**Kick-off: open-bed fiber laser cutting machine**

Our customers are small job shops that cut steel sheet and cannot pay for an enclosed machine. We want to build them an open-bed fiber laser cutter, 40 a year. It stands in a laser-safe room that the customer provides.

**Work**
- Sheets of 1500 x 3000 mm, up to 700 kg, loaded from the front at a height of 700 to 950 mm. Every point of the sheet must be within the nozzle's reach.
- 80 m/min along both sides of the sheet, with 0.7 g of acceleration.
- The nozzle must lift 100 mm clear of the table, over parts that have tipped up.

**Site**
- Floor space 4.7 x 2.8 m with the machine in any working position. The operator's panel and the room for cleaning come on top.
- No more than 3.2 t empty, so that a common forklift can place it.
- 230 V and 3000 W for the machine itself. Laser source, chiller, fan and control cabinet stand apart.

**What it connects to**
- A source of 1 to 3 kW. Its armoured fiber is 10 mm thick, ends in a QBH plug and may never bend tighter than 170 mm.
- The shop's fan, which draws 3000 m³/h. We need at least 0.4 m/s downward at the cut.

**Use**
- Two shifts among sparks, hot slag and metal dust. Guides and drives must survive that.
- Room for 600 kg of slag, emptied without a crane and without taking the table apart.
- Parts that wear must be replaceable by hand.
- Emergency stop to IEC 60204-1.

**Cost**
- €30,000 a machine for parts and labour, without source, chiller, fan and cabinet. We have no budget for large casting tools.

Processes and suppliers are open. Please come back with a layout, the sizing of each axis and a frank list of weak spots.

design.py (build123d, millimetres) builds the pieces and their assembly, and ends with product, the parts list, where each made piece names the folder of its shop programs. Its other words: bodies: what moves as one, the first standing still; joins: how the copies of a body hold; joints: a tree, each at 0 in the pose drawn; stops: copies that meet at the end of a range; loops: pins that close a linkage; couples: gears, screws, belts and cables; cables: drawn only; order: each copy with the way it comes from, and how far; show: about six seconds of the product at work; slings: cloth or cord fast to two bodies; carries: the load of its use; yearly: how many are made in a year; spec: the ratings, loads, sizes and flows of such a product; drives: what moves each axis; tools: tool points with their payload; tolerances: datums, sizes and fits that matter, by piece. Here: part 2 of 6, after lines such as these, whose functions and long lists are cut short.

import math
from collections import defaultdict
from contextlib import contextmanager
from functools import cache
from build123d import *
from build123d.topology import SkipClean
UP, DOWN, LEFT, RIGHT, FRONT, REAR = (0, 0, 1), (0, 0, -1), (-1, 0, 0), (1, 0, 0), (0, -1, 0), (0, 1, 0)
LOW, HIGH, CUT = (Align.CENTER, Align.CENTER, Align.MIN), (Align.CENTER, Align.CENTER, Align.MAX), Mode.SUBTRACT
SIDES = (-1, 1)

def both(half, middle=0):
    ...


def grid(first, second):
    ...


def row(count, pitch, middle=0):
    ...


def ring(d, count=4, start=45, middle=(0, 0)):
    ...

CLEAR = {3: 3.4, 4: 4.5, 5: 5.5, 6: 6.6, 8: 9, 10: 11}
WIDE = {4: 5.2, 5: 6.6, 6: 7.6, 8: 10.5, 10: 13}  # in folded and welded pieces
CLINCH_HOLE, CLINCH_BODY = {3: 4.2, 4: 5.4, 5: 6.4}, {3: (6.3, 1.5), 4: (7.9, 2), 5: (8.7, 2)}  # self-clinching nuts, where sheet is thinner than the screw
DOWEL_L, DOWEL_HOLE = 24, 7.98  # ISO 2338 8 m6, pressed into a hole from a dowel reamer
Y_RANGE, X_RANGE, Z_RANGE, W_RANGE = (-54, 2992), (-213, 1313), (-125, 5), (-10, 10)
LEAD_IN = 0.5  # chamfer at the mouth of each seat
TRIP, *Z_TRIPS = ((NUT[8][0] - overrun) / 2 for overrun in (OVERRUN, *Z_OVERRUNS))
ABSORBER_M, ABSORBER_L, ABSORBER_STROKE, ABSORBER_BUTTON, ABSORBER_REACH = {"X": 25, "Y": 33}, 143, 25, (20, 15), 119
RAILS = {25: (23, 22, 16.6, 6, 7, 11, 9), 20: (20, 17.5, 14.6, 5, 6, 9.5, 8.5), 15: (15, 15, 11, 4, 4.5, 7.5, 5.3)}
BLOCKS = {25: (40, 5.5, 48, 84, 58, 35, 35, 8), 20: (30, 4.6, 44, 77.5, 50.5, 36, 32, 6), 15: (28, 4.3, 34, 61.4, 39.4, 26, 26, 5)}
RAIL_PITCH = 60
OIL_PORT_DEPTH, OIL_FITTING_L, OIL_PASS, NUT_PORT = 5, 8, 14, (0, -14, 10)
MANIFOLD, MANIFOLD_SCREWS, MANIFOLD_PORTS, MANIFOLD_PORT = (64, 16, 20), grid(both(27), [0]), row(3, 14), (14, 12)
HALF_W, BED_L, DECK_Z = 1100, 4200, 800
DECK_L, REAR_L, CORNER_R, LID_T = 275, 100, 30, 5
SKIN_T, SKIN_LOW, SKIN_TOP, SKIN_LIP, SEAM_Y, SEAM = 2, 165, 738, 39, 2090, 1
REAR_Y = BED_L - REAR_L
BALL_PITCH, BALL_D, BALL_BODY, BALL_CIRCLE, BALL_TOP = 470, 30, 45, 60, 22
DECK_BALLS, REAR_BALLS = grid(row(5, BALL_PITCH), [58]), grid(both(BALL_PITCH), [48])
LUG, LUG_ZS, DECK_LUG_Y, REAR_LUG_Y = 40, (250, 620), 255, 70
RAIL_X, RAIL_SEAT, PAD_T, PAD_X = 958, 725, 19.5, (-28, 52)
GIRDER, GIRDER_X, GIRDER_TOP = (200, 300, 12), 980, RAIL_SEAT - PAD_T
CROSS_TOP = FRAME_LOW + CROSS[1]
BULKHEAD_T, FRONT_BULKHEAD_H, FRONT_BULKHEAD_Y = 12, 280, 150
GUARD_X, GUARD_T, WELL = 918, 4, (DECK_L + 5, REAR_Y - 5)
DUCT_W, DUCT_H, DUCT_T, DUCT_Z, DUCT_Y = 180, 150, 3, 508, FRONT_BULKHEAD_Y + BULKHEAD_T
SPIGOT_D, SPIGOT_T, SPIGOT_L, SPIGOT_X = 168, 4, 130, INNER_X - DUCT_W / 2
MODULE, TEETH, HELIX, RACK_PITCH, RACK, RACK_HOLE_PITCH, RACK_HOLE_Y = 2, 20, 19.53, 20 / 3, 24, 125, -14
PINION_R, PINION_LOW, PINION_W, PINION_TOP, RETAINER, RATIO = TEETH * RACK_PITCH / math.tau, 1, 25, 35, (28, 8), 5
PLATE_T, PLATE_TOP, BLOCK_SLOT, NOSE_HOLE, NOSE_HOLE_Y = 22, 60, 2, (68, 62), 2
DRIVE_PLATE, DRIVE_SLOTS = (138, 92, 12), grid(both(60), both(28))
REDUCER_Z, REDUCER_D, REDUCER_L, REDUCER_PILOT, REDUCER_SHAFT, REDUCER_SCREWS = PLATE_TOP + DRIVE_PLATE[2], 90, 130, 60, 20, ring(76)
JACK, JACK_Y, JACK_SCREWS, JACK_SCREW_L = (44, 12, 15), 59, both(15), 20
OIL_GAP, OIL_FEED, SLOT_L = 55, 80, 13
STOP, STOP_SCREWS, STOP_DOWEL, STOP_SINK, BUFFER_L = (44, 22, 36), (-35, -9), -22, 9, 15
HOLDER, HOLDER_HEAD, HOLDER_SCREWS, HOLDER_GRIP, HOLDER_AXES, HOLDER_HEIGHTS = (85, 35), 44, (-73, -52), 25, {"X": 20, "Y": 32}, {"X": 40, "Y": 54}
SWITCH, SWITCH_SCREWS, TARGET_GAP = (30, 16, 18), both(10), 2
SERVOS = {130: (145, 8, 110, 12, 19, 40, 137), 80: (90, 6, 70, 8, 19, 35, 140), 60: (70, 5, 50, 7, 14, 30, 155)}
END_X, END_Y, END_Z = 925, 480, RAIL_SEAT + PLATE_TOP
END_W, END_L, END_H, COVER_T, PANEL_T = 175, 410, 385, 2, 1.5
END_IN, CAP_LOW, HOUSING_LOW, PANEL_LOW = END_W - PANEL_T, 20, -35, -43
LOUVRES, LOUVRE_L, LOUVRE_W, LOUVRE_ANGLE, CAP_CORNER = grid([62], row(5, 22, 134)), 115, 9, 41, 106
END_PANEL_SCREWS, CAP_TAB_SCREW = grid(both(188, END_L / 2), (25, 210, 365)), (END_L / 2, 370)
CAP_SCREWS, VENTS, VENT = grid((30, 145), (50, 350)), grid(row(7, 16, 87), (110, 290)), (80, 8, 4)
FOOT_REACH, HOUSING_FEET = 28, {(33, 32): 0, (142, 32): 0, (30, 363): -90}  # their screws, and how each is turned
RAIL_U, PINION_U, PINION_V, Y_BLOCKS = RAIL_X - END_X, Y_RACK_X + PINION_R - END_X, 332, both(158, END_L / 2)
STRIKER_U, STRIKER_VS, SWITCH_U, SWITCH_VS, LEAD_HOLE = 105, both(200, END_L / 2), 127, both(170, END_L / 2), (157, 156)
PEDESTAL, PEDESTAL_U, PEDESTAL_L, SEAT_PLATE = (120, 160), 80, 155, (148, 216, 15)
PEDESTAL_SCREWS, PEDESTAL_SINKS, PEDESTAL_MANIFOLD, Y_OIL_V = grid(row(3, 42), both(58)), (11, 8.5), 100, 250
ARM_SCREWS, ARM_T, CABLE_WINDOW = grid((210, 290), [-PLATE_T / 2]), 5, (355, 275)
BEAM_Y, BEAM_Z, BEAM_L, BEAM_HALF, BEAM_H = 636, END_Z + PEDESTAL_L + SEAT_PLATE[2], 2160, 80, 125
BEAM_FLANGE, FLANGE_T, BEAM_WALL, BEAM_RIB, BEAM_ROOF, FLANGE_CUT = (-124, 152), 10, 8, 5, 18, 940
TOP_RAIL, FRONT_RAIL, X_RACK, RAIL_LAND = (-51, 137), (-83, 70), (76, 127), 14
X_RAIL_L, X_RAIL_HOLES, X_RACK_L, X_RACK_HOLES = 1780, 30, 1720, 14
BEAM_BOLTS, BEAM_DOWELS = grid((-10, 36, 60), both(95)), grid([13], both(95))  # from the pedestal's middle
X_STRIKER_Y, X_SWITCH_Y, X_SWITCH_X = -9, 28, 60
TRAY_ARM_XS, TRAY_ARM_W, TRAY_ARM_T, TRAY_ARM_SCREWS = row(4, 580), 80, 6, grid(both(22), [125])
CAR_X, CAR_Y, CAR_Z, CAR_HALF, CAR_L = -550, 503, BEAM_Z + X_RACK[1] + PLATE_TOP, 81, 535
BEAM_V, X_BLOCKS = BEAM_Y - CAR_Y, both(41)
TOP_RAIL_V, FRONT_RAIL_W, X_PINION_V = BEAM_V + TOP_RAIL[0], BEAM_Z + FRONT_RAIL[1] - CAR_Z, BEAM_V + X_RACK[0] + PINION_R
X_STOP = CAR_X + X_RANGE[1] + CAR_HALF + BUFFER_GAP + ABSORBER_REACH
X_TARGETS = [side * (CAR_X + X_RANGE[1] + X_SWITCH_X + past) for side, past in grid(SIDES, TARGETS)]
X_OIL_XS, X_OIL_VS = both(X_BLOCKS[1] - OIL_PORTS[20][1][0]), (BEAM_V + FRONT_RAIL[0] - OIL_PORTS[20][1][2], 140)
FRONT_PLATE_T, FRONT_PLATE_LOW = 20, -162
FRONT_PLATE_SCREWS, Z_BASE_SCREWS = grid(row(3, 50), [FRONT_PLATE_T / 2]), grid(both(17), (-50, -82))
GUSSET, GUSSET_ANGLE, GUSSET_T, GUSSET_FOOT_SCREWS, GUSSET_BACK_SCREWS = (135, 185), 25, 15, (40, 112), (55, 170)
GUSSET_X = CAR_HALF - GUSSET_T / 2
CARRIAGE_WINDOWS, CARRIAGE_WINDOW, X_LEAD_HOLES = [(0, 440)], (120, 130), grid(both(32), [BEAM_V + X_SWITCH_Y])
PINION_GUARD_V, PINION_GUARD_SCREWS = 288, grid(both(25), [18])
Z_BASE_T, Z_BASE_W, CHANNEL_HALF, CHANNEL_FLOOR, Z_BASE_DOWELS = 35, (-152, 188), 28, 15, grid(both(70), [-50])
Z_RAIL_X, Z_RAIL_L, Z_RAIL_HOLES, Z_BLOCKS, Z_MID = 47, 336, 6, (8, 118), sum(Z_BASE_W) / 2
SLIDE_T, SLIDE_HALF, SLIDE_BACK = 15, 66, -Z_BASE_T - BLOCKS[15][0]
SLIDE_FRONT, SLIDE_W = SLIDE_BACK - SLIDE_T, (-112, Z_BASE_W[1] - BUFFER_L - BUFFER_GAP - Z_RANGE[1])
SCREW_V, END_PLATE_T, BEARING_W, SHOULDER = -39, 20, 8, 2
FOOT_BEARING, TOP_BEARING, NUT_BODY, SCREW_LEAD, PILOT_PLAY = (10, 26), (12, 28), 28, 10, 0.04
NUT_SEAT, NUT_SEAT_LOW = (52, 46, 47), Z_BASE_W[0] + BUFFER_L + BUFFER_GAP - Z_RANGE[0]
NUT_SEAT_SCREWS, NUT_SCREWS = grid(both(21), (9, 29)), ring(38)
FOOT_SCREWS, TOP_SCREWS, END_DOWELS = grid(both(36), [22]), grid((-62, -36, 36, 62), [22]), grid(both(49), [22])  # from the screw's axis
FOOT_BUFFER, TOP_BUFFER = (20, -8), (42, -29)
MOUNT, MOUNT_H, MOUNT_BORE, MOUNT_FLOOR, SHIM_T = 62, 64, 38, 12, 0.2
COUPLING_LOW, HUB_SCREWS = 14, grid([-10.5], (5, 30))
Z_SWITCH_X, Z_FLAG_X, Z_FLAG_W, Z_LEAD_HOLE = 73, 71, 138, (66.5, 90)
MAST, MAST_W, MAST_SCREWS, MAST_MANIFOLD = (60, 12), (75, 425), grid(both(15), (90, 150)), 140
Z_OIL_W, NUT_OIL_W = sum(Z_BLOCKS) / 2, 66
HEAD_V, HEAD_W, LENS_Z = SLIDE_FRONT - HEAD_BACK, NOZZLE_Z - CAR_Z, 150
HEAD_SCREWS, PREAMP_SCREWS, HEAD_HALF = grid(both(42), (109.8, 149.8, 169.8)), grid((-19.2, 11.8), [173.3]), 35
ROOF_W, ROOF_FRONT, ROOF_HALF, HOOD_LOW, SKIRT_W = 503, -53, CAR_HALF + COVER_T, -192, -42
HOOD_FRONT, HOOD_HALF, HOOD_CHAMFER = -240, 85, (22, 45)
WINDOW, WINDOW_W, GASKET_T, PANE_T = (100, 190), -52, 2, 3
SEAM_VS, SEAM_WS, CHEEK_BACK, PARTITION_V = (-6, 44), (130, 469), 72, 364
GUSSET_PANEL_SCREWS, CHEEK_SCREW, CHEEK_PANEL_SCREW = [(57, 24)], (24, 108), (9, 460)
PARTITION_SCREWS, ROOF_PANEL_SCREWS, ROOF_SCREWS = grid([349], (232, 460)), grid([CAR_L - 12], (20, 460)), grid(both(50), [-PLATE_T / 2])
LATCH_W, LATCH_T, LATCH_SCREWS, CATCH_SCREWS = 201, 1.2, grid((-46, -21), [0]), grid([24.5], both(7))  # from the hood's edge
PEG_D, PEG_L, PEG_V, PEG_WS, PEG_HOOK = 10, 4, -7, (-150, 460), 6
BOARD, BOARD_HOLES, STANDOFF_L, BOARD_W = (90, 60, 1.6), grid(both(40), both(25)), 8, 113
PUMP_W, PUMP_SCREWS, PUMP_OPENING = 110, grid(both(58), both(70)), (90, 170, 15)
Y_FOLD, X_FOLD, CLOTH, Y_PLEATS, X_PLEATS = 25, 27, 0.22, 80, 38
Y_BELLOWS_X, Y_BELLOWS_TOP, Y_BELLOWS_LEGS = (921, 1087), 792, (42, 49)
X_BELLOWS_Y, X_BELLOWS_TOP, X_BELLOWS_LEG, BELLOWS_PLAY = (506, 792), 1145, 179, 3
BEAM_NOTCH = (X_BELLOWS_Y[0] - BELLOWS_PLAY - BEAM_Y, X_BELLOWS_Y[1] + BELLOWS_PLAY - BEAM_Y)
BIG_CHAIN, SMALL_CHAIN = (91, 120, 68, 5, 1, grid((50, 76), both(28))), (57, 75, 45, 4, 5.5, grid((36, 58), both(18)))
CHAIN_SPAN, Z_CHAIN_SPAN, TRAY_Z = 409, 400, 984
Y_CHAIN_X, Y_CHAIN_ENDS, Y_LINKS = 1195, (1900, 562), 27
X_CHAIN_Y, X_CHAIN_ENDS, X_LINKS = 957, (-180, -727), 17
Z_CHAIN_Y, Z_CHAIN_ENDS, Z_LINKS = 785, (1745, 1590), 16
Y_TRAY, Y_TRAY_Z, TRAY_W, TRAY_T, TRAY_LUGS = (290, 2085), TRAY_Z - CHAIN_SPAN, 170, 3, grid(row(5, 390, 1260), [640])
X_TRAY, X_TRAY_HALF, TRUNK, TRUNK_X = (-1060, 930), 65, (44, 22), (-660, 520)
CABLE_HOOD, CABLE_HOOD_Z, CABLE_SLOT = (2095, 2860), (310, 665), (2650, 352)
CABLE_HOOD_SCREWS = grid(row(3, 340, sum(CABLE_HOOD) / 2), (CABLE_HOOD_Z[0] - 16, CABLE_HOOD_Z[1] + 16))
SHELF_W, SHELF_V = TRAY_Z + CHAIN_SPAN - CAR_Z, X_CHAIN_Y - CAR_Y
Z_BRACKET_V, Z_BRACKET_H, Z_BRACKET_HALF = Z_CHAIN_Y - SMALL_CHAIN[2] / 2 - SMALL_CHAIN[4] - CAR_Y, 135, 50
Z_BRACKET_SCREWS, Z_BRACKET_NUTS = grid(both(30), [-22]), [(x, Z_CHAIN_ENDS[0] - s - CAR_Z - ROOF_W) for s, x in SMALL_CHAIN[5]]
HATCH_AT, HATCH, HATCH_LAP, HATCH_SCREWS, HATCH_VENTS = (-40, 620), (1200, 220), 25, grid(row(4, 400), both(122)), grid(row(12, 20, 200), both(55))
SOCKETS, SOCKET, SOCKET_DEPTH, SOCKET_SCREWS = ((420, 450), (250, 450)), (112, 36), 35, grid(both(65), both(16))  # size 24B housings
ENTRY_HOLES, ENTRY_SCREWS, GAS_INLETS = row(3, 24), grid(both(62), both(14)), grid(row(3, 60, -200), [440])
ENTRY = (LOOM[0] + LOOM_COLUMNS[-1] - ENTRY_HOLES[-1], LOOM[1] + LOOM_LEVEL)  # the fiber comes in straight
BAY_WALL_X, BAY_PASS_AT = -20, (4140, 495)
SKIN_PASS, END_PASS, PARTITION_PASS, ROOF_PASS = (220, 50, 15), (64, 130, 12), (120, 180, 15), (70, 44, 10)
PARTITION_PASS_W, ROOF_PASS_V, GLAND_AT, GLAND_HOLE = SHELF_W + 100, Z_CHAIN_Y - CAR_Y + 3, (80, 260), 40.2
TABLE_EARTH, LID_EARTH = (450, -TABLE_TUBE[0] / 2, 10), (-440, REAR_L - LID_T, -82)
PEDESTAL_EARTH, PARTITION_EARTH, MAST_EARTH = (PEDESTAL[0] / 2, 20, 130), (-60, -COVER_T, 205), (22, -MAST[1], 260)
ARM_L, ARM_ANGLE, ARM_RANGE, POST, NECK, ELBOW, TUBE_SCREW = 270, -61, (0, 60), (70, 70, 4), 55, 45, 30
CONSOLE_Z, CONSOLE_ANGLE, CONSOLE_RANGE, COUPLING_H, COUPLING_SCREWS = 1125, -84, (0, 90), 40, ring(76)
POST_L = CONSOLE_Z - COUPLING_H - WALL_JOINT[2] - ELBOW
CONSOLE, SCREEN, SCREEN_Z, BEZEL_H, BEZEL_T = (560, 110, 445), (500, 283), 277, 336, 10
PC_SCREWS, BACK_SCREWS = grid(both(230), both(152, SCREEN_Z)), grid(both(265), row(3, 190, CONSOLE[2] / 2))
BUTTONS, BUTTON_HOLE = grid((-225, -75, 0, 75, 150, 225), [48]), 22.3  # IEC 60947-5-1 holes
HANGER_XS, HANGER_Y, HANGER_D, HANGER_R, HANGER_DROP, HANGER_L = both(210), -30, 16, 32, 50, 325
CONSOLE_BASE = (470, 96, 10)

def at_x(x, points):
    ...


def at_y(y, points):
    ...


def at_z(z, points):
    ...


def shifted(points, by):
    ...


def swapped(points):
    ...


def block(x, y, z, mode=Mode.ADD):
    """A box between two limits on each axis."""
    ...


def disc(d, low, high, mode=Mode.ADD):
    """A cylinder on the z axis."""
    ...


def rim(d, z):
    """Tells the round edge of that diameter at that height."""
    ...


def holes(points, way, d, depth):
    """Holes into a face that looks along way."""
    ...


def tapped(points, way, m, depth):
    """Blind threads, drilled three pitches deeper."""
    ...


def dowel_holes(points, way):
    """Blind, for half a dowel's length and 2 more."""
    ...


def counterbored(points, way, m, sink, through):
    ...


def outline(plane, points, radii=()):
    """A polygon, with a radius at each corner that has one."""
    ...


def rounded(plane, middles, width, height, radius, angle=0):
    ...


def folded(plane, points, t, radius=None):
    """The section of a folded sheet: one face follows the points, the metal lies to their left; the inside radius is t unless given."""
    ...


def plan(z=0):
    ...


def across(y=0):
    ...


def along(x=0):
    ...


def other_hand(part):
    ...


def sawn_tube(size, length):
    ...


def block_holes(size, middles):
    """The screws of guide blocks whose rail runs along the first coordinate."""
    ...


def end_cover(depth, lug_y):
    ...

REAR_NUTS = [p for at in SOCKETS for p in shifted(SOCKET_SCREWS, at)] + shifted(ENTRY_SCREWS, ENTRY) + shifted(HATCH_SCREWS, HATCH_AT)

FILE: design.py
def make_rear_cover():
    def seen_from_behind(points):
        return [(-x, z - SKIN_LOW) for x, z in points]

    with BuildPart() as cover:
        add(end_cover(REAR_L, REAR_LUG_Y))
        holes(at_y(0, seen_from_behind(grid(both(SPIGOT_X), [DUCT_Z]))), FRONT, SPIGOT_D + 6, SKIN_T)
        extrude(rounded(across(), seen_from_behind(SOCKETS), SOCKET[0] + 1, SOCKET[1] + 1, 2), SKIN_T, dir=REAR, mode=CUT)
        extrude(rounded(across(), seen_from_behind([ENTRY]), 104, 36, 4), SKIN_T, dir=REAR, mode=CUT)
        extrude(rounded(across(), seen_from_behind([HATCH_AT]), *HATCH, 12), SKIN_T, dir=REAR, mode=CUT)
        holes(at_y(0, seen_from_behind(REAR_NUTS)), FRONT, CLINCH_HOLE[4], SKIN_T)
        holes(at_y(0, seen_from_behind(GAS_INLETS)), FRONT, BUTTON_HOLE, SKIN_T)
    return cover.part


def make_service_hatch():
    """Opens on the terminals, the earth bar and the valves."""
    with BuildPart() as hatch:
        extrude(rounded(plan(), [(0, 0)], HATCH[0] + 2 * HATCH_LAP, HATCH[1] + 2 * HATCH_LAP, 12), PANEL_T)
        holes(at_z(0, HATCH_SCREWS), DOWN, WIDE[4], PANEL_T)
        extrude(rounded(plan(), HATCH_VENTS, *VENT, 90), PANEL_T, mode=CUT)  # leaking gas gets out here
    return hatch.part


def make_bay_partition():
    """Parts the gas valves from the terminals and the sockets"""
    with BuildPart() as partition:
        block((-COVER_T, 0), (REAR_Y + BULKHEAD_T + 1, BED_L - SKIN_T), (CROSS_TOP + 1, DECK_Z - LID_T))
        extrude(rounded(along(), [BAY_PASS_AT], *ROOF_PASS, 90), -COVER_T, mode=CUT)
    return partition.part


def end_lid(depth, balls, flange_half):
    """The top of an end cover; its flange stands on the girders."""
    with BuildPart() as lid:
        extrude(folded(along(), [(depth, GIRDER_TOP - DECK_Z), (depth, 0), (SKIN_T, 0)], LID_T), flange_half, both=True)
        block(both(HALF_W - SKIN_T), (SKIN_T, depth - 2 * LID_T - 1), (-LID_T, 0))
        fillet(lid.edges().filter_by(Axis.Z).group_by(Axis.Y)[0], CORNER_R - SKIN_T)
        holes(at_z(0, balls), UP, BALL_BODY + 0.5, LID_T)
        holes(at_z(0, [p for at in balls for p in ring(BALL_CIRCLE, 3, 90, at)]), UP, 5, LID_T)
    return lid.part


def make_deck_lid():
    return end_lid(DECK_L, DECK_BALLS, GUARD_X)


def make_deck_end_plate():
    """Stands on the girder under the deck, and carries the end of a bellows"""
    with BuildPart() as plate:
        block(both((Y_BELLOWS_X[1] - Y_BELLOWS_X[0]) / 2), (-LID_T, 0), (0, DECK_Z - LID_T - GIRDER_TOP))
    return plate.part


def make_rear_lid():
    with BuildPart() as lid:
        add(end_lid(REAR_L, REAR_BALLS, HALF_W - SKIN_T))
        holes([LID_EARTH], FRONT, 4, LID_T)
    return lid.part


Y_TRAY_NUTS = shifted(swapped(BIG_CHAIN[5]), (Y_CHAIN_X - HALF_W, Y_CHAIN_ENDS[0] - Y_TRAY[0]))


def make_y_chain_tray():
    with BuildPart() as tray:
        extrude(folded(across(), [(0, 85), (0, -TRAY_T), (TRAY_W, -TRAY_T), (TRAY_W, 45)], TRAY_T), Y_TRAY[1] - Y_TRAY[0], dir=REAR)
        fillet(tray.edges().filter_by(Axis.X).filter_by(lambda edge: edge.center().Z > 40), 20)
        holes(at_x(0, shifted(TRAY_LUGS, (-Y_TRAY[0], -Y_TRAY_Z))), LEFT, WIDE[8], TRAY_T)
        holes(at_z(0, Y_TRAY_NUTS), UP, CLINCH_HOLE[5], TRAY_T)
    return tray.part


def make_cable_hood():
    height = CABLE_HOOD_Z[1] - CABLE_HOOD_Z[0]
    with BuildPart() as hood:
        extrude(folded(across(), [(0, height + 28), (0, height), (TRAY_W, height), (TRAY_W, 0), (0, 0), (0, -28)], PANEL_T), CABLE_HOOD[1] - CABLE_HOOD[0], dir=REAR)
        holes(at_x(0, shifted(CABLE_HOOD_SCREWS, (-CABLE_HOOD[0], -CABLE_HOOD_Z[0]))), LEFT, WIDE[5], PANEL_T)
    return hood.part


# ---------------------------------------------------------------- gantry


SADDLE_BLOCK_SCREWS = swapped(block_holes(25, grid(Y_BLOCKS, [RAIL_U])))
SADDLE_PEDESTAL_SCREWS = shifted(PEDESTAL_SCREWS, (PEDESTAL_U, BEAM_Y - END_Y))


@cache
def make_right_saddle():
    """Base plate of the end seat: a slot for the guide blocks, the hole for the reducer's nose and the oiling gear's thread"""
    a, b, pinion = 2 * COVER_T + 1, END_L - 2 * COVER_T - 1, (PINION_U, PINION_V)
    with BuildPart() as saddle:
        extrude(outline(plan(), [(COVER_T, b), (COVER_T, a), (END_IN - 10, a), (END_IN, a + 40), (END_IN, b - 40), (END_IN - 10, b)], [4, 4]), -PLATE_T)
        block((RAIL_U - BLOCKS[25][2] / 2, RAIL_U + BLOCKS[25][2] / 2 + 1), (a, b), (-PLATE_T, BLOCK_SLOT - PLATE_T), CUT)
        extrude(rounded(plan(), [(PINION_U + NOSE_HOLE_Y, PINION_V)], *NOSE_HOLE, NOSE_HOLE[1] / 2), -PLATE_T, mode=CUT)
        counterbored(at_z(0, SADDLE_BLOCK_SCREWS), UP, 6, 7, PLATE_T)
        counterbored(at_z(-PLATE_T, SADDLE_PEDESTAL_SCREWS), DOWN, 8, PEDESTAL_SINKS[0], PLATE_T)
        holes(at_z(0, shifted(swapped(DRIVE_SLOTS), pinion) + [(PINION_U, PINION_V - OIL_GAP)]), UP, 8, PLATE_T)
        strikers = [(STRIKER_U, v + side * s) for v, side in zip(STRIKER_VS, SIDES) for s in STOP_SCREWS]
        holes(at_z(0, shifted(grid([JACK_Y], JACK_SCREWS), pinion)), UP, 6, PLATE_T)
        holes(at_z(0, strikers), UP, 8, PLATE_T)
        holes([(STRIKER_U, v + side * STOP_DOWEL, 0) for v, side in zip(STRIKER_VS, SIDES)], UP, DOWEL_HOLE, PLATE_T)
        tapped(at_z(-PLATE_T, [(SWITCH_U, v + s) for v, s in grid(SWITCH_VS, SWITCH_SCREWS)]), DOWN, 3, 6)
        holes([(*LEAD_HOLE, 0)], UP, 18, PLATE_T)
        holes([(PINION_U, PINION_V - OIL_FEED, 0)], UP, 9, PLATE_T)
        holes([(RAIL_U, Y_OIL_V, 0)], UP, OIL_PASS, PLATE_T)
        tapped(at_z(0, HOUSING_FEET), UP, 5, 10)
        tapped(at_x(END_IN, ARM_SCREWS), RIGHT, 8, 17)
    return saddle.part


def make_left_saddle():
    return other_hand(make_right_saddle())


def make_pedestal():
    with BuildPart() as pedestal:
        Box(*PEDESTAL, PEDESTAL_L, align=LOW)
        for z, way in ((0, DOWN), (PEDESTAL_L, UP)):
            tapped(at_z(z, PEDESTAL_SCREWS), way, 8, 22)
        tapped(at_x(PEDESTAL[0] / 2, shifted(BOARD_HOLES, (0, PEDESTAL_L / 2))), RIGHT, 3, 7)
        tapped([PEDESTAL_EARTH], RIGHT, 4, 9)
        for way in SIDES:  # the oil manifold goes on whichever end looks to the rear
            tapped(at_y(way * PEDESTAL[1] / 2, shifted(MANIFOLD_SCREWS, (0, PEDESTAL_MANIFOLD))), (0, way, 0), 4, 12)
    return pedestal.part


def make_seat_plate():
    t = SEAT_PLATE[2]
    with BuildPart() as plate:
        extrude(rounded(plan(), [(0, 0)], *SEAT_PLATE[:2], 4), -t)
        holes(at_z(0, BEAM_BOLTS), UP, 10, t)
        counterbored(at_z(0, PEDESTAL_SCREWS), UP, 8, PEDESTAL_SINKS[1], t)
        holes(at_z(0, BEAM_DOWELS), UP, DOWEL_HOLE, t)
        reach = BEAM_Y - END_Y - Y_BLOCKS[0] - BLOCKS[25][5] / 2
        holes(at_z(0, grid(both(BLOCKS[25][6] / 2, RAIL_U - PEDESTAL_U), both(reach))), UP, 13, t)  # the key reaches the block's screws through these
    return plate.part


def beam_outline(stock=0):
    """The extrusion's outside, with stock on the faces that are milled."""
    (top_y, top_z), (side_y, side_z), (rack_y, rack_z) = TOP_RAIL, FRONT_RAIL, X_RACK
    half, back = RAILS[20][0] / 2, rack_y - RACK + MODULE
    return [(BEAM_FLANGE[0], -stock), (BEAM_FLANGE[1], -stock), (BEAM_FLANGE[1], FLANGE_T), (BEAM_HALF, FLANGE_T),
            (BEAM_HALF, rack_z + stock), (back + stock, rack_z + stock), (back + stock, rack_z + 4), (back - 8, rack_z + 4), (back - 8, BEAM_H),
            (top_y + half + 6, BEAM_H), (top_y + half + 6, top_z + 3), (top_y + half - stock, top_z + 3), (top_y + half - stock, top_z + stock), (top_y - RAIL_LAND, top_z + stock), (top_y - RAIL_LAND, BEAM_H),
            (-BEAM_HALF, BEAM_H), (-BEAM_HALF, side_z + RAIL_LAND), (side_y - stock, side_z + RAIL_LAND), (side_y - stock, side_z - half + stock), (side_y - 3, side_z - half + stock),
            (side_y - 3, side_z - half - 6), (-BEAM_HALF, side_z - half - 6), (-BEAM_HALF, FLANGE_T), (BEAM_FLANGE[0], FLANGE_T)]


def beam_cells():
    """Four cells between crossed ribs; the wall is 20 thick under the side rail."""
    wall, rib, level, roof, boss = BEAM_HALF - BEAM_WALL, BEAM_RIB / 2, FRONT_RAIL[1], BEAM_H - BEAM_ROOF, FRONT_RAIL[0] + 20
    cells = []
    for way, far in ((1, roof), (-1, FLANGE_T)):
        near = level + way * rib
        cells.append([(rib, near), (wall, near), (wall, far), (rib, far)])
        cells.append([(-rib, near), (-rib, far), (-wall, far), (-wall, level + way * 19), (boss, level + way * 10), (boss, near)])
    return cells


def beam_ends(points):
    return [(side * (END_X + PEDESTAL_U + x), y) for side in SIDES for x, y in points]


def make_beam():
    with BuildPart() as beam:
        extrude(outline(along(), beam_outline()), BEAM_L / 2, both=True)
        for cell in beam_cells():
            extrude(outline(along(), cell), BEAM_L / 2, both=True, mode=CUT)
        # The rear flange is cut back for the Y servos
        extrude(rounded(plan(), grid(both(BEAM_L / 2), [BEAM_FLANGE[1]]), BEAM_L - 2 * FLANGE_CUT, 2 * BEAM_FLANGE[1] - SEAT_PLATE[1], 12), FLANGE_T, mode=CUT)
        holes(at_z(0, beam_ends(BEAM_BOLTS)), DOWN, CLEAR[10], FLANGE_T)
        holes(at_z(0, beam_ends(BEAM_DOWELS)), DOWN, DOWEL_HOLE, FLANGE_T)
        holes(at_z(0, [p for x in TRAY_ARM_XS for p in shifted(TRAY_ARM_SCREWS, (x, 0))]), DOWN, 6, FLANGE_T)
        tapped([(x, *TOP_RAIL) for x in row(X_RAIL_HOLES, RAIL_PITCH)], UP, 5, 13)
        tapped([(x, *FRONT_RAIL) for x in row(X_RAIL_HOLES, RAIL_PITCH)], FRONT, 5, 13)
        holes([(x, X_RACK[0] + RACK_HOLE_Y, X_RACK[1]) for x in row(X_RACK_HOLES, RACK_HOLE_PITCH)], UP, 6, X_RACK[1] - BEAM_H + BEAM_ROOF)
        holes([(side * (X_STOP - s), X_STRIKER_Y, BEAM_H) for side, s in grid(SIDES, HOLDER_SCREWS)], UP, 10, BEAM_ROOF)
        holes([(x, X_SWITCH_Y, BEAM_H) for x in X_TARGETS], UP, 8, BEAM_ROOF)
    return beam.part


def make_drive_plate():
    """Carries the reducer; its slots let the jack screw set the mesh"""
    t = DRIVE_PLATE[2]
    with BuildPart() as plate:
        extrude(rounded(plan(), [(0, 0)], *DRIVE_PLATE[:2], 8), t)
        Hole(REDUCER_PILOT / 2)
        chamfer(plate.edges().filter_by(rim(REDUCER_PILOT, t)), LEAD_IN)
        extrude(rounded(plan(), DRIVE_SLOTS, SLOT_L, CLEAR[8], CLEAR[8] / 2, 90), t, mode=CUT)
        counterbored(at_z(0, REDUCER_SCREWS), DOWN, 6, 6.5, t)
    return plate.part


def make_pinion_retainer():
    """Draws the pinion against the shaft's shoulder, and so takes the thrust of its helical teeth"""
    with BuildPart() as retainer:
        disc(RETAINER[0], -RETAINER[1], 0)
        Hole(CLEAR[6] / 2)
    return retainer.part


def make_jack_block():
    with BuildPart() as jack:
        Box(*JACK, align=LOW)
        holes(at_z(JACK[2], grid(JACK_SCREWS, [0])), UP, CLEAR[6], JACK[2])
        holes([(0, -JACK[1] / 2, DRIVE_PLATE[2] / 2)], FRONT, 6, JACK[1])
    return jack.part


def make_stop_block():
    """Hangs under the moving plate and strikes the shock absorber; its dowel takes the blow"""
    with BuildPart() as stop:
        block((-STOP[0], 0), both(STOP[1] / 2), (0, STOP[2]))
        counterbored(at_z(STOP[2], grid(STOP_SCREWS, [0])), UP, 8, STOP_SINK, STOP[2])
        holes([(STOP_DOWEL, 0, 0)], DOWN, 8, STOP[2])
    return stop.part


def absorber_holder(axis):
    """The absorber is screwed in to its place and locked by its nut"""
    height = HOLDER_HEIGHTS[axis]
    with BuildPart() as holder:
        block((-HOLDER[0], 0), both(HOLDER[1] / 2), (0, height))
        if axis == "Y":  # a wider head for the thicker absorber, over the edge of the rail pad
            block((-HOLDER[0], 0), both(HOLDER_HEAD / 2), (PAD_T + 2, height))
        counterbored(at_z(height, grid(HOLDER_SCREWS, [0])), UP, 10, height - HOLDER_GRIP, height)
        tapped([(0, 0, HOLDER_AXES[axis])], RIGHT, ABSORBER_M[axis], ABSORBER_L - ABSORBER_REACH + 3)
    return holder.part


def make_y_absorber_holder():
    return absorber_holder("Y")


def make_x_absorber_holder():
    return absorber_holder("X")


@cache
def make_right_bellows_wall():
    """Straddles the beam in the end housing, carries the end of a bellows, and shuts the housing's notch above it."""
    t, (front, back), top = PANEL_T, BEAM_NOTCH, X_BELLOWS_TOP + BELLOWS_PLAY + PANEL_T - BEAM_Z
    lip, rise = END_X + COVER_T - X_STOP, END_Z + END_H - COVER_T - 0.5 - BEAM_Z
    near, far = both(HOLDER[1] / 2 + 3, X_STRIKER_Y)
    beam = [(FRONT_RAIL[0] - 5, 0), (FRONT_RAIL[0] - 5, TOP_RAIL[1] + 5), (near, TOP_RAIL[1] + 5), (near, BEAM_H + 1), (far, BEAM_H + 1), (far, X_RACK[1] + 6), (BEAM_HALF + 2, X_RACK[1] + 6), (BEAM_HALF + 2, 0)]
    with BuildPart() as wall:
        extrude(folded(across(front + 0.5), [(0, FLANGE_T), (0, top), (lip, top), (lip, rise)], t), back - front - 1, dir=REAR)
        extrude(outline(along(), beam), -t, mode=CUT)
        holes([(0, X_STRIKER_Y, BEAM_H + HOLDER_AXES["X"])], RIGHT, ABSORBER_M["X"] + 1, t)
    return wall.part


def make_left_bellows_wall():
    return other_hand(make_right_bellows_wall())


@cache
def make_right_end_housing():
    a, b, t, beam = COVER_T, END_L - COVER_T, COVER_T, (BEAM_Y - END_Y, BEAM_Z - END_Z)
    with BuildPart() as housing:
        extrude(folded(plan(HOUSING_LOW), [(END_IN, b - 24), (END_IN, b), (0, b), (0, a), (END_IN, a), (END_IN, a + 24)], t), END_H - 2 * t - 0.5 - HOUSING_LOW)
        block((0, t), [beam[0] + y for y in BEAM_NOTCH], (beam[1] - BELLOWS_PLAY, END_H), CUT)  # the beam is lowered into this notch
        extrude(rounded(along(), [CABLE_WINDOW], *END_PASS), t, mode=CUT)
        extrude(rounded(across(b), VENTS, *VENT, 90), t, dir=FRONT, mode=CUT)  # air comes in beside the reducer and leaves above the servo
        holes(at_x(END_IN, END_PANEL_SCREWS), RIGHT, CLINCH_HOLE[4], t)
        holes(at_y(b, CAP_SCREWS), REAR, CLINCH_HOLE[4], t)
    return housing.part


def make_left_end_housing():
    return other_hand(make_right_end_housing())


def make_housing_foot():
    """Three hold an end housing down on the saddle"""
    with BuildPart() as foot:
        extrude(folded(along(), [(-FOOT_REACH, 40), (-FOOT_REACH, 0), (10, 0)], ARM_T), 18, both=True)
        holes([(0, 0, 0)], DOWN, WIDE[5], ARM_T)
    return foot.part


@cache
def make_right_end_cap():
    t, rise = COVER_T, CAP_CORNER * math.tan(math.radians(LOUVRE_ANGLE))
    with BuildPart() as cap:
        extrude(folded(along(), [(END_L, CAP_LOW), (END_L, END_H), (0, END_H), (0, CAP_LOW)], t), END_IN)
        block((END_IN - 6, END_IN), both(172, END_L / 2), (END_H - t, END_H), CUT)  # reliefs beside the flange
        extrude(folded(across(END_L / 2), [(END_IN, END_H - 24), (END_IN, END_H), (END_IN - 10, END_H)], t), 170, both=True)
        extrude(outline(across(), [(0, CAP_LOW), (CAP_CORNER, CAP_LOW), (0, CAP_LOW + rise)]), t, dir=REAR, mode=CUT)
        extrude(rounded(across(), LOUVRES, LOUVRE_L, LOUVRE_W, LOUVRE_W / 2, -LOUVRE_ANGLE), t, dir=REAR, mode=CUT)  # trim: the grey housing shows through
        extrude(rounded(across(END_L), VENTS, *VENT, 90), t, dir=FRONT, mode=CUT)
        holes(at_y(END_L, CAP_SCREWS), REAR, WIDE[4], t)
        holes(at_x(END_IN, [CAP_TAB_SCREW]), RIGHT, CLINCH_HOLE[4], t)
    return cap.part


def make_left_end_cap():
    return other_hand(make_right_end_cap())


def make_left_end_panel():
    with BuildPart() as panel:
        extrude(outline(along(), [(END_L, END_H), (0, END_H), (0, PANEL_LOW), (END_L, PANEL_LOW)], [2 * COVER_T] * 4), PANEL_T)
        holes(at_x(0, [*END_PANEL_SCREWS, CAP_TAB_SCREW]), LEFT, WIDE[4], PANEL_T)
    return panel.part


def make_right_end_panel():
    with BuildPart() as panel:
        add(make_left_end_panel())
        # Slotted from below, so that it lifts out while the chain arm stays on its screws
        reach = 2 * (ARM_SCREWS[0][1] - PANEL_LOW) + WIDE[8]
        extrude(rounded(along(), [(v, PANEL_LOW) for v, _ in ARM_SCREWS], reach, WIDE[8], WIDE[8] / 2, 90), PANEL_T, mode=CUT)
    return panel.part


def make_y_chain_arm():
    """Carries the moving end of the Y chain, and leads the loom round the cover to the X tray"""
    top, end = TRAY_Z - END_Z, X_CHAIN_Y + X_TRAY_HALF - END_Y
    start, inner = Y_CHAIN_ENDS[1] + 36 - END_Y, X_TRAY[1] + 2 - HALF_W
    with BuildPart() as arm:
        extrude(folded(across(start + 10), [(TRAY_W - 10, top), (0, top), (0, -28)], ARM_T), 240, dir=REAR)
        extrude(outline(plan(top), [(TRAY_W, end), (inner, end), (inner, END_L + 8), (13, END_L + 8), (13, start), (TRAY_W, start)], [150, 5, 5, 8, 2, 5]), -ARM_T)
        holes(at_x(0, ARM_SCREWS), LEFT, CLEAR[8], ARM_T)
        holes([(0, PINION_V, DRIVE_PLATE[2] / 2)], LEFT, 10, ARM_T)  # the key reaches the jack screw here
        holes(at_z(top, shifted(swapped(BIG_CHAIN[5]), (Y_CHAIN_X - HALF_W, Y_CHAIN_ENDS[1] - END_Y))), UP, 5, ARM_T)
    return arm.part


def make_x_chain_tray():
    with BuildPart() as tray:
        extrude(folded(along(X_TRAY[0]), [(-X_TRAY_HALF, 20), (-X_TRAY_HALF, -COVER_T), (X_TRAY_HALF, -COVER_T), (X_TRAY_HALF, 40)], COVER_T), X_TRAY[1] - X_TRAY[0])
        fillet(tray.edges().filter_by(Axis.Y).filter_by(lambda edge: edge.center().Z > 10), 10)
        holes(at_z(0, shifted(BIG_CHAIN[5], (X_CHAIN_ENDS[0], 0))), UP, CLINCH_HOLE[5], COVER_T)
    return tray.part


def make_cable_trunk():
    """Carries the left drive's cables and oil line along the X tray; ties go through its slots"""
    width, height = TRUNK
    with BuildPart() as trunk:
        extrude(folded(along(TRUNK_X[0]), [(-width, height), (-width, 0), (0, 0), (0, height)], PANEL_T), TRUNK_X[1] - TRUNK_X[0])
        extrude(rounded(plan(), grid(row(6, 200, sum(TRUNK_X) / 2), both(12, -width / 2)), 8, 3, 1.5), PANEL_T, mode=CUT)
    return trunk.part


def make_tray_arm():
    rise, reach = TRAY_Z - COVER_T - BEAM_Z, X_CHAIN_Y - BEAM_Y
    with BuildPart() as arm:
        extrude(folded(along(), [(reach + 55, rise), (reach - 110, rise), (reach - 110 - rise, 0), (105, 0)], TRAY_ARM_T), TRAY_ARM_W / 2, both=True)
        holes(at_z(0, TRAY_ARM_SCREWS), UP, WIDE[6], TRAY_ARM_T)
    return arm.part


# ---------------------------------------------------------------- carriage and Z unit


TOP_BLOCK_SCREWS, FRONT_BLOCK_SCREWS = block_holes(20, grid(X_BLOCKS, [TOP_RAIL_V])), block_holes(20, grid(X_BLOCKS, [FRONT_RAIL_W]))
SLIDE_BLOCK_SCREWS = swapped(block_holes(15, grid(Z_BLOCKS, both(Z_RAIL_X))))
Z_SWITCHES = [Z_FLAG_W + travel + side * past for travel, side, past in zip(Z_RANGE, SIDES, Z_TRIPS)]


def make_carriage_plate():
    pinion, half = (0, X_PINION_V), BLOCKS[20][2] / 2
    with BuildPart() as plate:
        block(both(CAR_HALF), (0, CAR_L), (-PLATE_T, 0))
        fillet(plate.edges().filter_by(Axis.Z).group_by(Axis.Y)[-1], 4)
        block(both(CAR_HALF), (TOP_RAIL_V - half, TOP_RAIL_V + half + 1), (-PLATE_T, BLOCK_SLOT - PLATE_T), CUT)
        extrude(rounded(plan(), CARRIAGE_WINDOWS, *CARRIAGE_WINDOW, 12), -PLATE_T, mode=CUT)
        extrude(rounded(plan(), [(0, X_PINION_V + NOSE_HOLE_Y)], *NOSE_HOLE, NOSE_HOLE[1] / 2, 90), -PLATE_T, mode=CUT)
        counterbored(at_z(0, TOP_BLOCK_SCREWS), UP, 5, 9, PLATE_T)
        counterbored(at_z(0, FRONT_PLATE_SCREWS), UP, 8, 9, PLATE_T)
        counterbored(at_z(-PLATE_T, grid(both(GUSSET_X), GUSSET_FOOT_SCREWS)), DOWN, 5, 12, PLATE_T)
        holes(at_z(0, shifted(DRIVE_SLOTS, pinion) + [(OIL_GAP, X_PINION_V)]), UP, 8, PLATE_T)
        strikers = [(side * (CAR_HALF + s), BEAM_V + X_STRIKER_Y) for side, s in grid(SIDES, STOP_SCREWS)]
        holes(at_z(0, shifted(grid(JACK_SCREWS, [JACK_Y]), pinion)), UP, 6, PLATE_T)
        holes(at_z(0, strikers), UP, 8, PLATE_T)
        tapped(at_z(-PLATE_T, [(x + s, BEAM_V + X_SWITCH_Y) for x, s in grid(both(X_SWITCH_X), SWITCH_SCREWS)]), DOWN, 3, 6)
        holes(at_z(0, grid(both(CAR_HALF + STOP_DOWEL), [BEAM_V + X_STRIKER_Y])), UP, DOWEL_HOLE, PLATE_T)
        holes(at_z(0, X_LEAD_HOLES + grid(X_OIL_XS, X_OIL_VS)), UP, 9, PLATE_T)
        tapped(at_z(0, shifted(MANIFOLD_SCREWS, (0, TOP_RAIL_V))), UP, 4, 12)
        tapped(at_y(CAR_L, ROOF_SCREWS), REAR, 5, 10)
        tapped(at_z(-PLATE_T, shifted(PINION_GUARD_SCREWS, (0, PINION_GUARD_V))), DOWN, 5, 10)
    return plate.part


def make_pinion_guard():
    """Shuts the room between the cheeks behind the X pinion."""
    t, low = COVER_T, BEAM_Z + FLANGE_T + 3 - CAR_Z + PLATE_T
    with BuildPart() as guard:
        extrude(folded(along(), [(30, 0), (0, 0), (0, -20)], t), 40, both=True)
        extrude(rounded(across(), [(0, (low - 9) / 2)], 2 * (CAR_HALF - 1), -9 - low, 4), t, dir=REAR)
        holes(at_z(0, PINION_GUARD_SCREWS), UP, WIDE[5], t)
    return guard.part


def make_front_plate():
    with BuildPart() as plate:
        block(both(CAR_HALF), (0, FRONT_PLATE_T), (FRONT_PLATE_LOW, -PLATE_T))
        counterbored(at_y(0, FRONT_BLOCK_SCREWS), FRONT, 5, 9, FRONT_PLATE_T)
        holes(at_y(0, Z_BASE_SCREWS), FRONT, 8, FRONT_PLATE_T)
        holes(at_y(0, Z_BASE_DOWELS), FRONT, DOWEL_HOLE, FRONT_PLATE_T)
        tapped(at_z(-PLATE_T, FRONT_PLATE_SCREWS), UP, 8, 14)
    return plate.part


def make_gusset():
    foot, height = GUSSET
    with BuildPart() as gusset:
        extrude(outline(along(), [(0, 0), (foot, 0), (foot - height * math.tan(math.radians(GUSSET_ANGLE)), height), (0, height)]), GUSSET_T / 2, both=True)
        tapped(at_z(0, grid([0], GUSSET_FOOT_SCREWS)), DOWN, 5, 12)
        tapped(at_y(0, grid([0], GUSSET_BACK_SCREWS)), FRONT, 5, 12)
        holes(at_x(GUSSET_T / 2, [*GUSSET_PANEL_SCREWS, CHEEK_SCREW]), RIGHT, 4, GUSSET_T)
    return gusset.part

def make_z_base():
    with BuildPart() as base:
        block(both(CAR_HALF), (-Z_BASE_T, 0), Z_BASE_W)
        block(both(Z_RAIL_X - RAILS[15][0] / 2), (-Z_BASE_T - SHOULDER, 0), Z_BASE_W)  # both rails lie against this
        block(both(CHANNEL_HALF), (-Z_BASE_T - SHOULDER, -CHANNEL_FLOOR), Z_BASE_W, CUT)
        counterbored(at_y(-CHANNEL_FLOOR, Z_BASE_SCREWS), FRONT, 8, 8.5, CHANNEL_FLOOR)
        counterbored(at_y(-Z_BASE_T, grid(both(GUSSET_X), GUSSET_BACK_SCREWS)), FRONT, 5, 25, Z_BASE_T)
        tapped(at_y(-Z_BASE_T, grid(both(Z_RAIL_X), row(Z_RAIL_HOLES, RAIL_PITCH, Z_MID))), FRONT, 4, 8)
        tapped(at_y(-Z_BASE_T, [(Z_SWITCH_X, w + s) for w, s in grid(Z_SWITCHES, SWITCH_SCREWS)]), FRONT, 3, 6)
        holes(at_y(-Z_BASE_T, [Z_LEAD_HOLE]), FRONT, 20, Z_BASE_T)
        tapped(at_z(Z_BASE_W[0], shifted(FOOT_SCREWS, (0, SCREW_V))), DOWN, 6, 14)
        tapped(at_z(Z_BASE_W[1], shifted(TOP_SCREWS, (0, SCREW_V))), UP, 6, 14)
        holes(at_y(0, Z_BASE_DOWELS), REAR, DOWEL_HOLE, Z_BASE_T)
        for w, way in zip(Z_BASE_W, (DOWN, UP)):
            dowel_holes(at_z(w, shifted(END_DOWELS, (0, SCREW_V))), way)
    return base.part


def make_z_foot_plate():
    with BuildPart() as plate:
        extrude(outline(plan(), [(-60, -21), (60, -21), (60, -SCREW_V), (-60, -SCREW_V)], [10, 10]), -END_PLATE_T)
        disc(FOOT_BEARING[1], -BEARING_W - 1, 0, CUT)  # seat of the floating 6000 bearing
        Hole(FOOT_BEARING[1] / 2 - SHOULDER)
        chamfer(plate.edges().filter_by(rim(FOOT_BEARING[1], 0)), LEAD_IN)
        counterbored(at_z(-END_PLATE_T, FOOT_SCREWS), DOWN, 6, 7, END_PLATE_T)
        holes(at_z(0, END_DOWELS), UP, DOWEL_HOLE, END_PLATE_T)
        tapped([(*FOOT_BUFFER, 0)], UP, 4, 9)
    return plate.part


def make_z_top_plate():
    with BuildPart() as plate:
        extrude(outline(plan(), [(-71, -37), (71, -37), (71, -SCREW_V), (-71, -SCREW_V)], [10, 10]), END_PLATE_T)
        disc(TOP_BEARING[1], SHOULDER, END_PLATE_T, CUT)  # seat of the pair of 7001 bearings
        Hole(TOP_BEARING[1] / 2 - SHOULDER)
        chamfer(plate.edges().filter_by(rim(TOP_BEARING[1], END_PLATE_T)), LEAD_IN)
        counterbored(at_z(END_PLATE_T, TOP_SCREWS), UP, 6, 7, END_PLATE_T)
        holes(at_z(0, END_DOWELS), DOWN, DOWEL_HOLE, END_PLATE_T)
        holes(at_z(END_PLATE_T, ring(SERVOS[60][0])), UP, 5, END_PLATE_T)
        tapped([(*TOP_BUFFER, 0)], DOWN, 4, 9)
    return plate.part


def make_z_motor_mount():
    """Houses the coupling; its spigot centres in the top plate and nips the bearings' outer rings through a shim, picked at assembly."""
    with BuildPart() as mount:
        extrude(rounded(plan(), [(0, 0)], MOUNT, MOUNT, 4), MOUNT_H)
        disc(TOP_BEARING[1] - PILOT_PLAY, SHIM_T - SHOULDER, 0)
        disc(SERVOS[60][2], MOUNT_H - 4, MOUNT_H, CUT)
        disc(MOUNT_BORE, MOUNT_FLOOR, MOUNT_H, CUT)
        Hole(TOP_BEARING[1] / 2 - SHOULDER)
        chamfer(mount.edges().filter_by(rim(SERVOS[60][2], MOUNT_H)) + mount.edges().filter_by(rim(TOP_BEARING[1] - PILOT_PLAY, SHIM_T - SHOULDER)), LEAD_IN)
        holes(at_z(MOUNT_H, ring(SERVOS[60][0])), UP, CLEAR[5], MOUNT_H)
        holes(at_y(MOUNT / 2, shifted(HUB_SCREWS, (0, COUPLING_LOW))), REAR, 9, MOUNT / 2)  # the key reaches the coupling's screws here
    return mount.part


def make_nut_seat():
    width, depth, height = NUT_SEAT
    face = SLIDE_BACK - SCREW_V
    with BuildPart() as seat:
        block(both(width / 2), (face, face + depth), (0, height))
        Hole(NUT_BODY / 2)  # body of a 16 x 10 ball nut
        chamfer(seat.edges().filter_by(rim(NUT_BODY, height)), LEAD_IN)
        tapped(at_z(height, NUT_SCREWS), UP, 5, 11.5)
        tapped(at_y(face, NUT_SEAT_SCREWS), FRONT, 5, 11)
    return seat.part


def make_z_slide():
    (low, top), ear = SLIDE_W, CAR_HALF - 2
    with BuildPart() as slide:
        points = [(SLIDE_HALF, Z_FLAG_W - 28), (ear, Z_FLAG_W - 12), (ear, top), (-SLIDE_HALF, top), (-SLIDE_HALF, low), (SLIDE_HALF, low)]
        extrude(outline(across(SLIDE_FRONT), points, [12, 5, 5, 5, 5, 5]), SLIDE_T, dir=REAR)
        counterbored(at_y(SLIDE_FRONT, SLIDE_BLOCK_SCREWS), FRONT, 4, 7, SLIDE_T)
        counterbored(at_y(SLIDE_FRONT, shifted(NUT_SEAT_SCREWS, (0, NUT_SEAT_LOW))), FRONT, 5, 8, SLIDE_T)
        holes(at_y(SLIDE_FRONT, shifted(HEAD_SCREWS, (0, HEAD_W)) + MAST_SCREWS), FRONT, 6, SLIDE_T)
        holes([(Z_FLAG_X, SLIDE_FRONT, Z_FLAG_W)], FRONT, 8, SLIDE_T)
        holes(at_y(SLIDE_FRONT, [*grid(both(Z_RAIL_X), [Z_OIL_W]), (0, NUT_OIL_W)]), FRONT, OIL_PASS, SLIDE_T)
    return slide.part


def make_chain_mast():
    width, t = MAST
    with BuildPart() as mast:
        block(both(width / 2), (-t, 0), (0, MAST_W[1] - MAST_W[0]))
        holes(at_y(0, shifted(MAST_SCREWS, (0, -MAST_W[0]))), REAR, CLEAR[6], t)
        holes([(x, 0, Z_CHAIN_ENDS[1] - s - CAR_Z - MAST_W[0]) for s, x in SMALL_CHAIN[5]], REAR, 5, t)
        holes([MAST_EARTH], FRONT, 4, t)
        holes(at_y(-t, shifted(swapped(MANIFOLD_SCREWS), (0, MAST_MANIFOLD))), FRONT, 4, t)
    return mast.part


def make_junction_board():
    with BuildPart() as board:
        Box(*BOARD, align=LOW)
        holes(at_z(0, BOARD_HOLES), DOWN, 3.2, BOARD[2])
    return board.part


# ---------------------------------------------------------------- Z housing and hood


def make_z_roof():
    t, half, rear, lip = COVER_T, ROOF_HALF, CAR_L + COVER_T, 22
    with BuildPart() as roof:
        extrude(folded(along(), [(rear, SKIRT_W), (rear, ROOF_W), (ROOF_FRONT, ROOF_W)], t), half - 5, both=True)
        block(both(half), (ROOF_FRONT, CHEEK_BACK), (ROOF_W - t, ROOF_W))
        extrude(folded(across(CHEEK_BACK + 3), [(half, ROOF_W - lip), (half, ROOF_W), (-half, ROOF_W), (-half, ROOF_W - lip)], t), rear - lip - CHEEK_BACK - 4, dir=REAR)
        extrude(folded(plan(SKIRT_W), [(half, rear - lip), (half, rear), (-half, rear), (-half, rear - lip)], t), ROOF_W - 5 - SKIRT_W)
        extrude(rounded(plan(ROOF_W), [(0, ROOF_PASS_V)], *ROOF_PASS), -t, mode=CUT)
        extrude(rounded(across(rear), [(0, PUMP_W)], *PUMP_OPENING), t, dir=FRONT, mode=CUT)  # the oil tank is read and filled here
        holes(at_z(ROOF_W, shifted(Z_BRACKET_SCREWS, (0, Z_BRACKET_V))), UP, CLINCH_HOLE[5], t)
        holes(at_x(half, ROOF_PANEL_SCREWS), RIGHT, CLINCH_HOLE[4], 2 * half)
        holes(at_y(rear, ROOF_SCREWS), REAR, WIDE[5], t)
    return roof.part


def make_z_cheek():
    """Frames the front of the housing, arches over the beam, and carries the hood's pegs and the end of a bellows."""
    front, back = (y - CAR_Y for y in X_BELLOWS_Y)
    lap, low, arch, top = ROOF_FRONT - 12, BEAM_Z + FLANGE_T + 3 - CAR_Z, X_BELLOWS_TOP - X_FOLD + 3 - CAR_Z, ROOF_W - COVER_T
    points = [(lap, HOOD_LOW), (front, HOOD_LOW), (front, low), (front + 18, low), (front + 18, arch), (back - X_FOLD, arch), (back - X_FOLD, low),
              (back + 10, low), (back + 10, 20), (CHEEK_BACK + 30, 20), (CHEEK_BACK, 50), (CHEEK_BACK, top), (lap, top)]
    with BuildPart() as cheek:
        extrude(outline(along(), points), COVER_T / 2, both=True)
        holes(at_x(COVER_T / 2, [*GUSSET_PANEL_SCREWS, CHEEK_SCREW]), RIGHT, WIDE[4], COVER_T)
        holes(at_x(COVER_T / 2, [CHEEK_PANEL_SCREW]), RIGHT, CLINCH_HOLE[4], COVER_T)
        extrude(rounded(along(), shifted(CATCH_SCREWS, (ROOF_FRONT, LATCH_W)), CLEAR[4] + 3, CLEAR[4], CLEAR[4] / 2), COVER_T, both=True, mode=CUT)  # to set the latch's pull
        r, seat, ear = PEG_D / 2, ROOF_FRONT + PEG_V + PEG_D / 2, lap - 8
        tip, mouth = PEG_HOOK - r, PEG_HOOK + r + 1
        notch = [(seat, -r), (seat, mouth), (ear, mouth), (ear, tip), (seat - PEG_D - 1, tip), (seat - PEG_D - 1, -r)]
        for w in PEG_WS:  # each peg drops in behind a hook
            extrude(outline(along(), shifted([(ear, tip), (ear, -r - 6), (lap, -r - 14), (lap, tip)], (0, w)), [3, 3]), COVER_T / 2, both=True)
            extrude(outline(along(), shifted(notch, (0, w)), [3, 3, 0, 0, 0, 3]), COVER_T, both=True, mode=CUT)
    return cheek.part


def make_z_partition():
    t, half = COVER_T, ROOF_HALF
    with BuildPart() as partition:
        extrude(folded(plan(), [(half, -24), (half, 0), (-half, 0), (-half, -24)], t), ROOF_W - 24)
        block(both(half - 6), (-t, 0), (0, ROOF_W - t))
        extrude(rounded(across(), [(0, PARTITION_PASS_W)], *PARTITION_PASS), t, dir=FRONT, mode=CUT)
        holes(at_x(half, shifted(PARTITION_SCREWS, (-PARTITION_V, 0))), RIGHT, CLINCH_HOLE[4], 2 * half)
        holes([PARTITION_EARTH], FRONT, CLINCH_HOLE[4], t)
        holes(at_y(0, shifted(BOARD_HOLES, (0, BOARD_W))), REAR, CLINCH_HOLE[3], t)
        holes(at_y(0, shifted(PUMP_SCREWS, (0, PUMP_W))), REAR, CLEAR[5], t)
    return partition.part


def make_x_chain_shelf():
    start, middle = X_CHAIN_ENDS[1] + 36 - CAR_X, SHELF_V - PARTITION_V
    with BuildPart() as shelf:
        extrude(folded(along(-75), [(middle, 0), (0, 0), (0, -35)], ARM_T), 70)
        extrude(rounded(plan(), [((start - 5) / 2, middle)], -5 - start, 100, 5), -ARM_T)
        holes(at_z(0, shifted(BIG_CHAIN[5], (X_CHAIN_ENDS[1] - CAR_X, middle))), UP, 5, ARM_T)
    return shelf.part


def make_right_z_panel():
    rear, back, low = CAR_L + COVER_T, X_BELLOWS_Y[1] + 4 - CAR_Y, X_BELLOWS_TOP + 4 - CAR_Z
    points = [(SEAM_VS[1], low), (back, low), (back, SKIRT_W), (rear, SKIRT_W), (rear, ROOF_W), (SEAM_VS[0] + 25, ROOF_W), (SEAM_VS[0] + 25, SEAM_WS[1]),
              (SEAM_VS[0], SEAM_WS[1]), (SEAM_VS[0], SEAM_WS[0]), (SEAM_VS[1], SEAM_WS[0])]
    with BuildPart() as panel:
        extrude(outline(along(), points, [4] * len(points)), PANEL_T / 2, both=True)
        holes(at_x(PANEL_T / 2, [*GUSSET_PANEL_SCREWS, CHEEK_PANEL_SCREW, *PARTITION_SCREWS, *ROOF_PANEL_SCREWS]), RIGHT, WIDE[4], PANEL_T)
    return panel.part


def make_left_z_panel():
    with BuildPart() as panel:
        add(make_right_z_panel())
        extrude(rounded(along(), [(SHELF_V, SHELF_W + 32)], 110, 78, 3), PANEL_T, both=True, mode=CUT)
    return panel.part


def make_z_chain_bracket():
    t, half, top = COVER_T, Z_BRACKET_HALF, Z_BRACKET_H
    with BuildPart() as bracket:
        extrude(folded(plan(5), [(-half, 80), (-half, -t), (half, -t), (half, 80)], t), top - 5)
        extrude(outline(along(), [(16, top), (80, top), (80, 12)]), half, both=True, mode=CUT)
        extrude(folded(along(), [(-36, 0), (0, 0), (0, 20)], t), half - 5, both=True)
        holes(at_z(0, Z_BRACKET_SCREWS), DOWN, CLEAR[5], t)
        holes(at_y(0, Z_BRACKET_NUTS), REAR, CLINCH_HOLE[5], t)
    return bracket.part


def hood_section(inset=0):
    """Side, chamfer and front of the hood, from its open back."""
    slope = math.atan2(*HOOD_CHAMFER)
    depth = HOOD_FRONT - ROOF_FRONT
    right = [(HOOD_HALF - HOOD_CHAMFER[0] - inset * math.tan(math.pi / 4 - slope / 2), depth + inset), (HOOD_HALF - inset, depth + HOOD_CHAMFER[1] + inset * math.tan(slope / 2)), (HOOD_HALF - inset, 0)]
    return [(-x, y) for x, y in right[::-1]] + right


def make_head_hood():
    with BuildPart() as hood:
        extrude(folded(plan(HOOD_LOW), hood_section(), PANEL_T), ROOF_W - HOOD_LOW)
        extrude(rounded(across(HOOD_FRONT - ROOF_FRONT), [(0, WINDOW_W)], *WINDOW, 6), PANEL_T, dir=REAR, mode=CUT)
        holes(at_x(HOOD_HALF, shifted(LATCH_SCREWS, (0, LATCH_W))), RIGHT, CLINCH_HOLE[4], 2 * HOOD_HALF)
    return hood.part


def make_hood_peg():
    """The hood hangs on four of these"""
    with BuildPart() as peg:
        disc(PEG_D, 0, PEG_L)
    return peg.part


def make_hood_lid():
    with BuildPart() as lid:
        extrude(outline(plan(), hood_section(PANEL_T), [0, *[PANEL_T] * 4]), -COVER_T)
        extrude(rounded(plan(), [(0, 0)], SMALL_CHAIN[1] + 12, 196, 6), -COVER_T, mode=CUT)
    return lid.part


def make_window_gasket():
    with BuildPart() as gasket:
        extrude(rounded(across(), [(0, 0)], WINDOW[0] + 16, WINDOW[1] + 16, 8), GASKET_T, dir=REAR)
        extrude(rounded(across(), [(0, 0)], WINDOW[0] - 20, WINDOW[1] - 20, 4), GASKET_T, dir=REAR, mode=CUT)
    return gasket.part


def make_filter_window():
    """Acrylic dyed to stop 1070 nm."""
    with BuildPart() as pane:
        extrude(rounded(across(), [(0, 0)], WINDOW[0] + 16, WINDOW[1] + 16, 8), PANE_T, dir=REAR)
    return pane.part


# ---------------------------------------------------------------- console


def support_tube(length):
    with BuildPart() as tube:
        add(sawn_tube(POST, length))
        holes(at_y(POST[1] / 2, grid([0], (TUBE_SCREW, length - TUBE_SCREW))), REAR, CLEAR[8], POST[1])
    return tube.part


def make_console_arm():
    return support_tube(ARM_L - NECK - ELBOW)


def make_console_post():
    return support_tube(POST_L)


def console_floor_holes(t):
    holes([(0, 0, 0)], DOWN, 40, t)
    holes(at_z(0, COUPLING_SCREWS), DOWN, CLEAR[6], t)
    holes(at_z(0, grid(HANGER_XS, [HANGER_Y])), DOWN, HANGER_D + 0.4, t)


def make_console_case():
    x, y, h, t = CONSOLE[0] / 2, CONSOLE[1] / 2, CONSOLE[2], COVER_T
    with BuildPart() as case:
        extrude(folded(plan(5), [(24 - x, y), (-x, y), (-x, -y), (x, -y), (x, y), (x - 24, y)], t), h - 10)
        extrude(folded(along(), [(y, h), (-y, h), (-y, 0), (y, 0)], t), x - 5, both=True)
        for z in (0, h - t):
            block(both(x), (6 - y, y), (z, z + t))  # top and bottom reach over the sides
        extrude(rounded(across(-y), [(0, SCREEN_Z)], SCREEN[0] - 18, SCREEN[1] - 1, 3), t, dir=REAR, mode=CUT)
        holes(at_y(-y, BUTTONS), FRONT, BUTTON_HOLE, t)
        holes(at_y(-y, PC_SCREWS), FRONT, CLEAR[4], t)
        holes(at_y(y, BACK_SCREWS), REAR, CLINCH_HOLE[4], t)
        console_floor_holes(t)
    return case.part


def make_console_base():
    """Lies in the case, and leads the tray's load from the hangers into the swivel"""
    with BuildPart() as base:
        extrude(rounded(plan(), [(0, 0)], *CONSOLE_BASE[:2], 8), CONSOLE_BASE[2])
        console_floor_holes(CONSOLE_BASE[2])
    return base.part
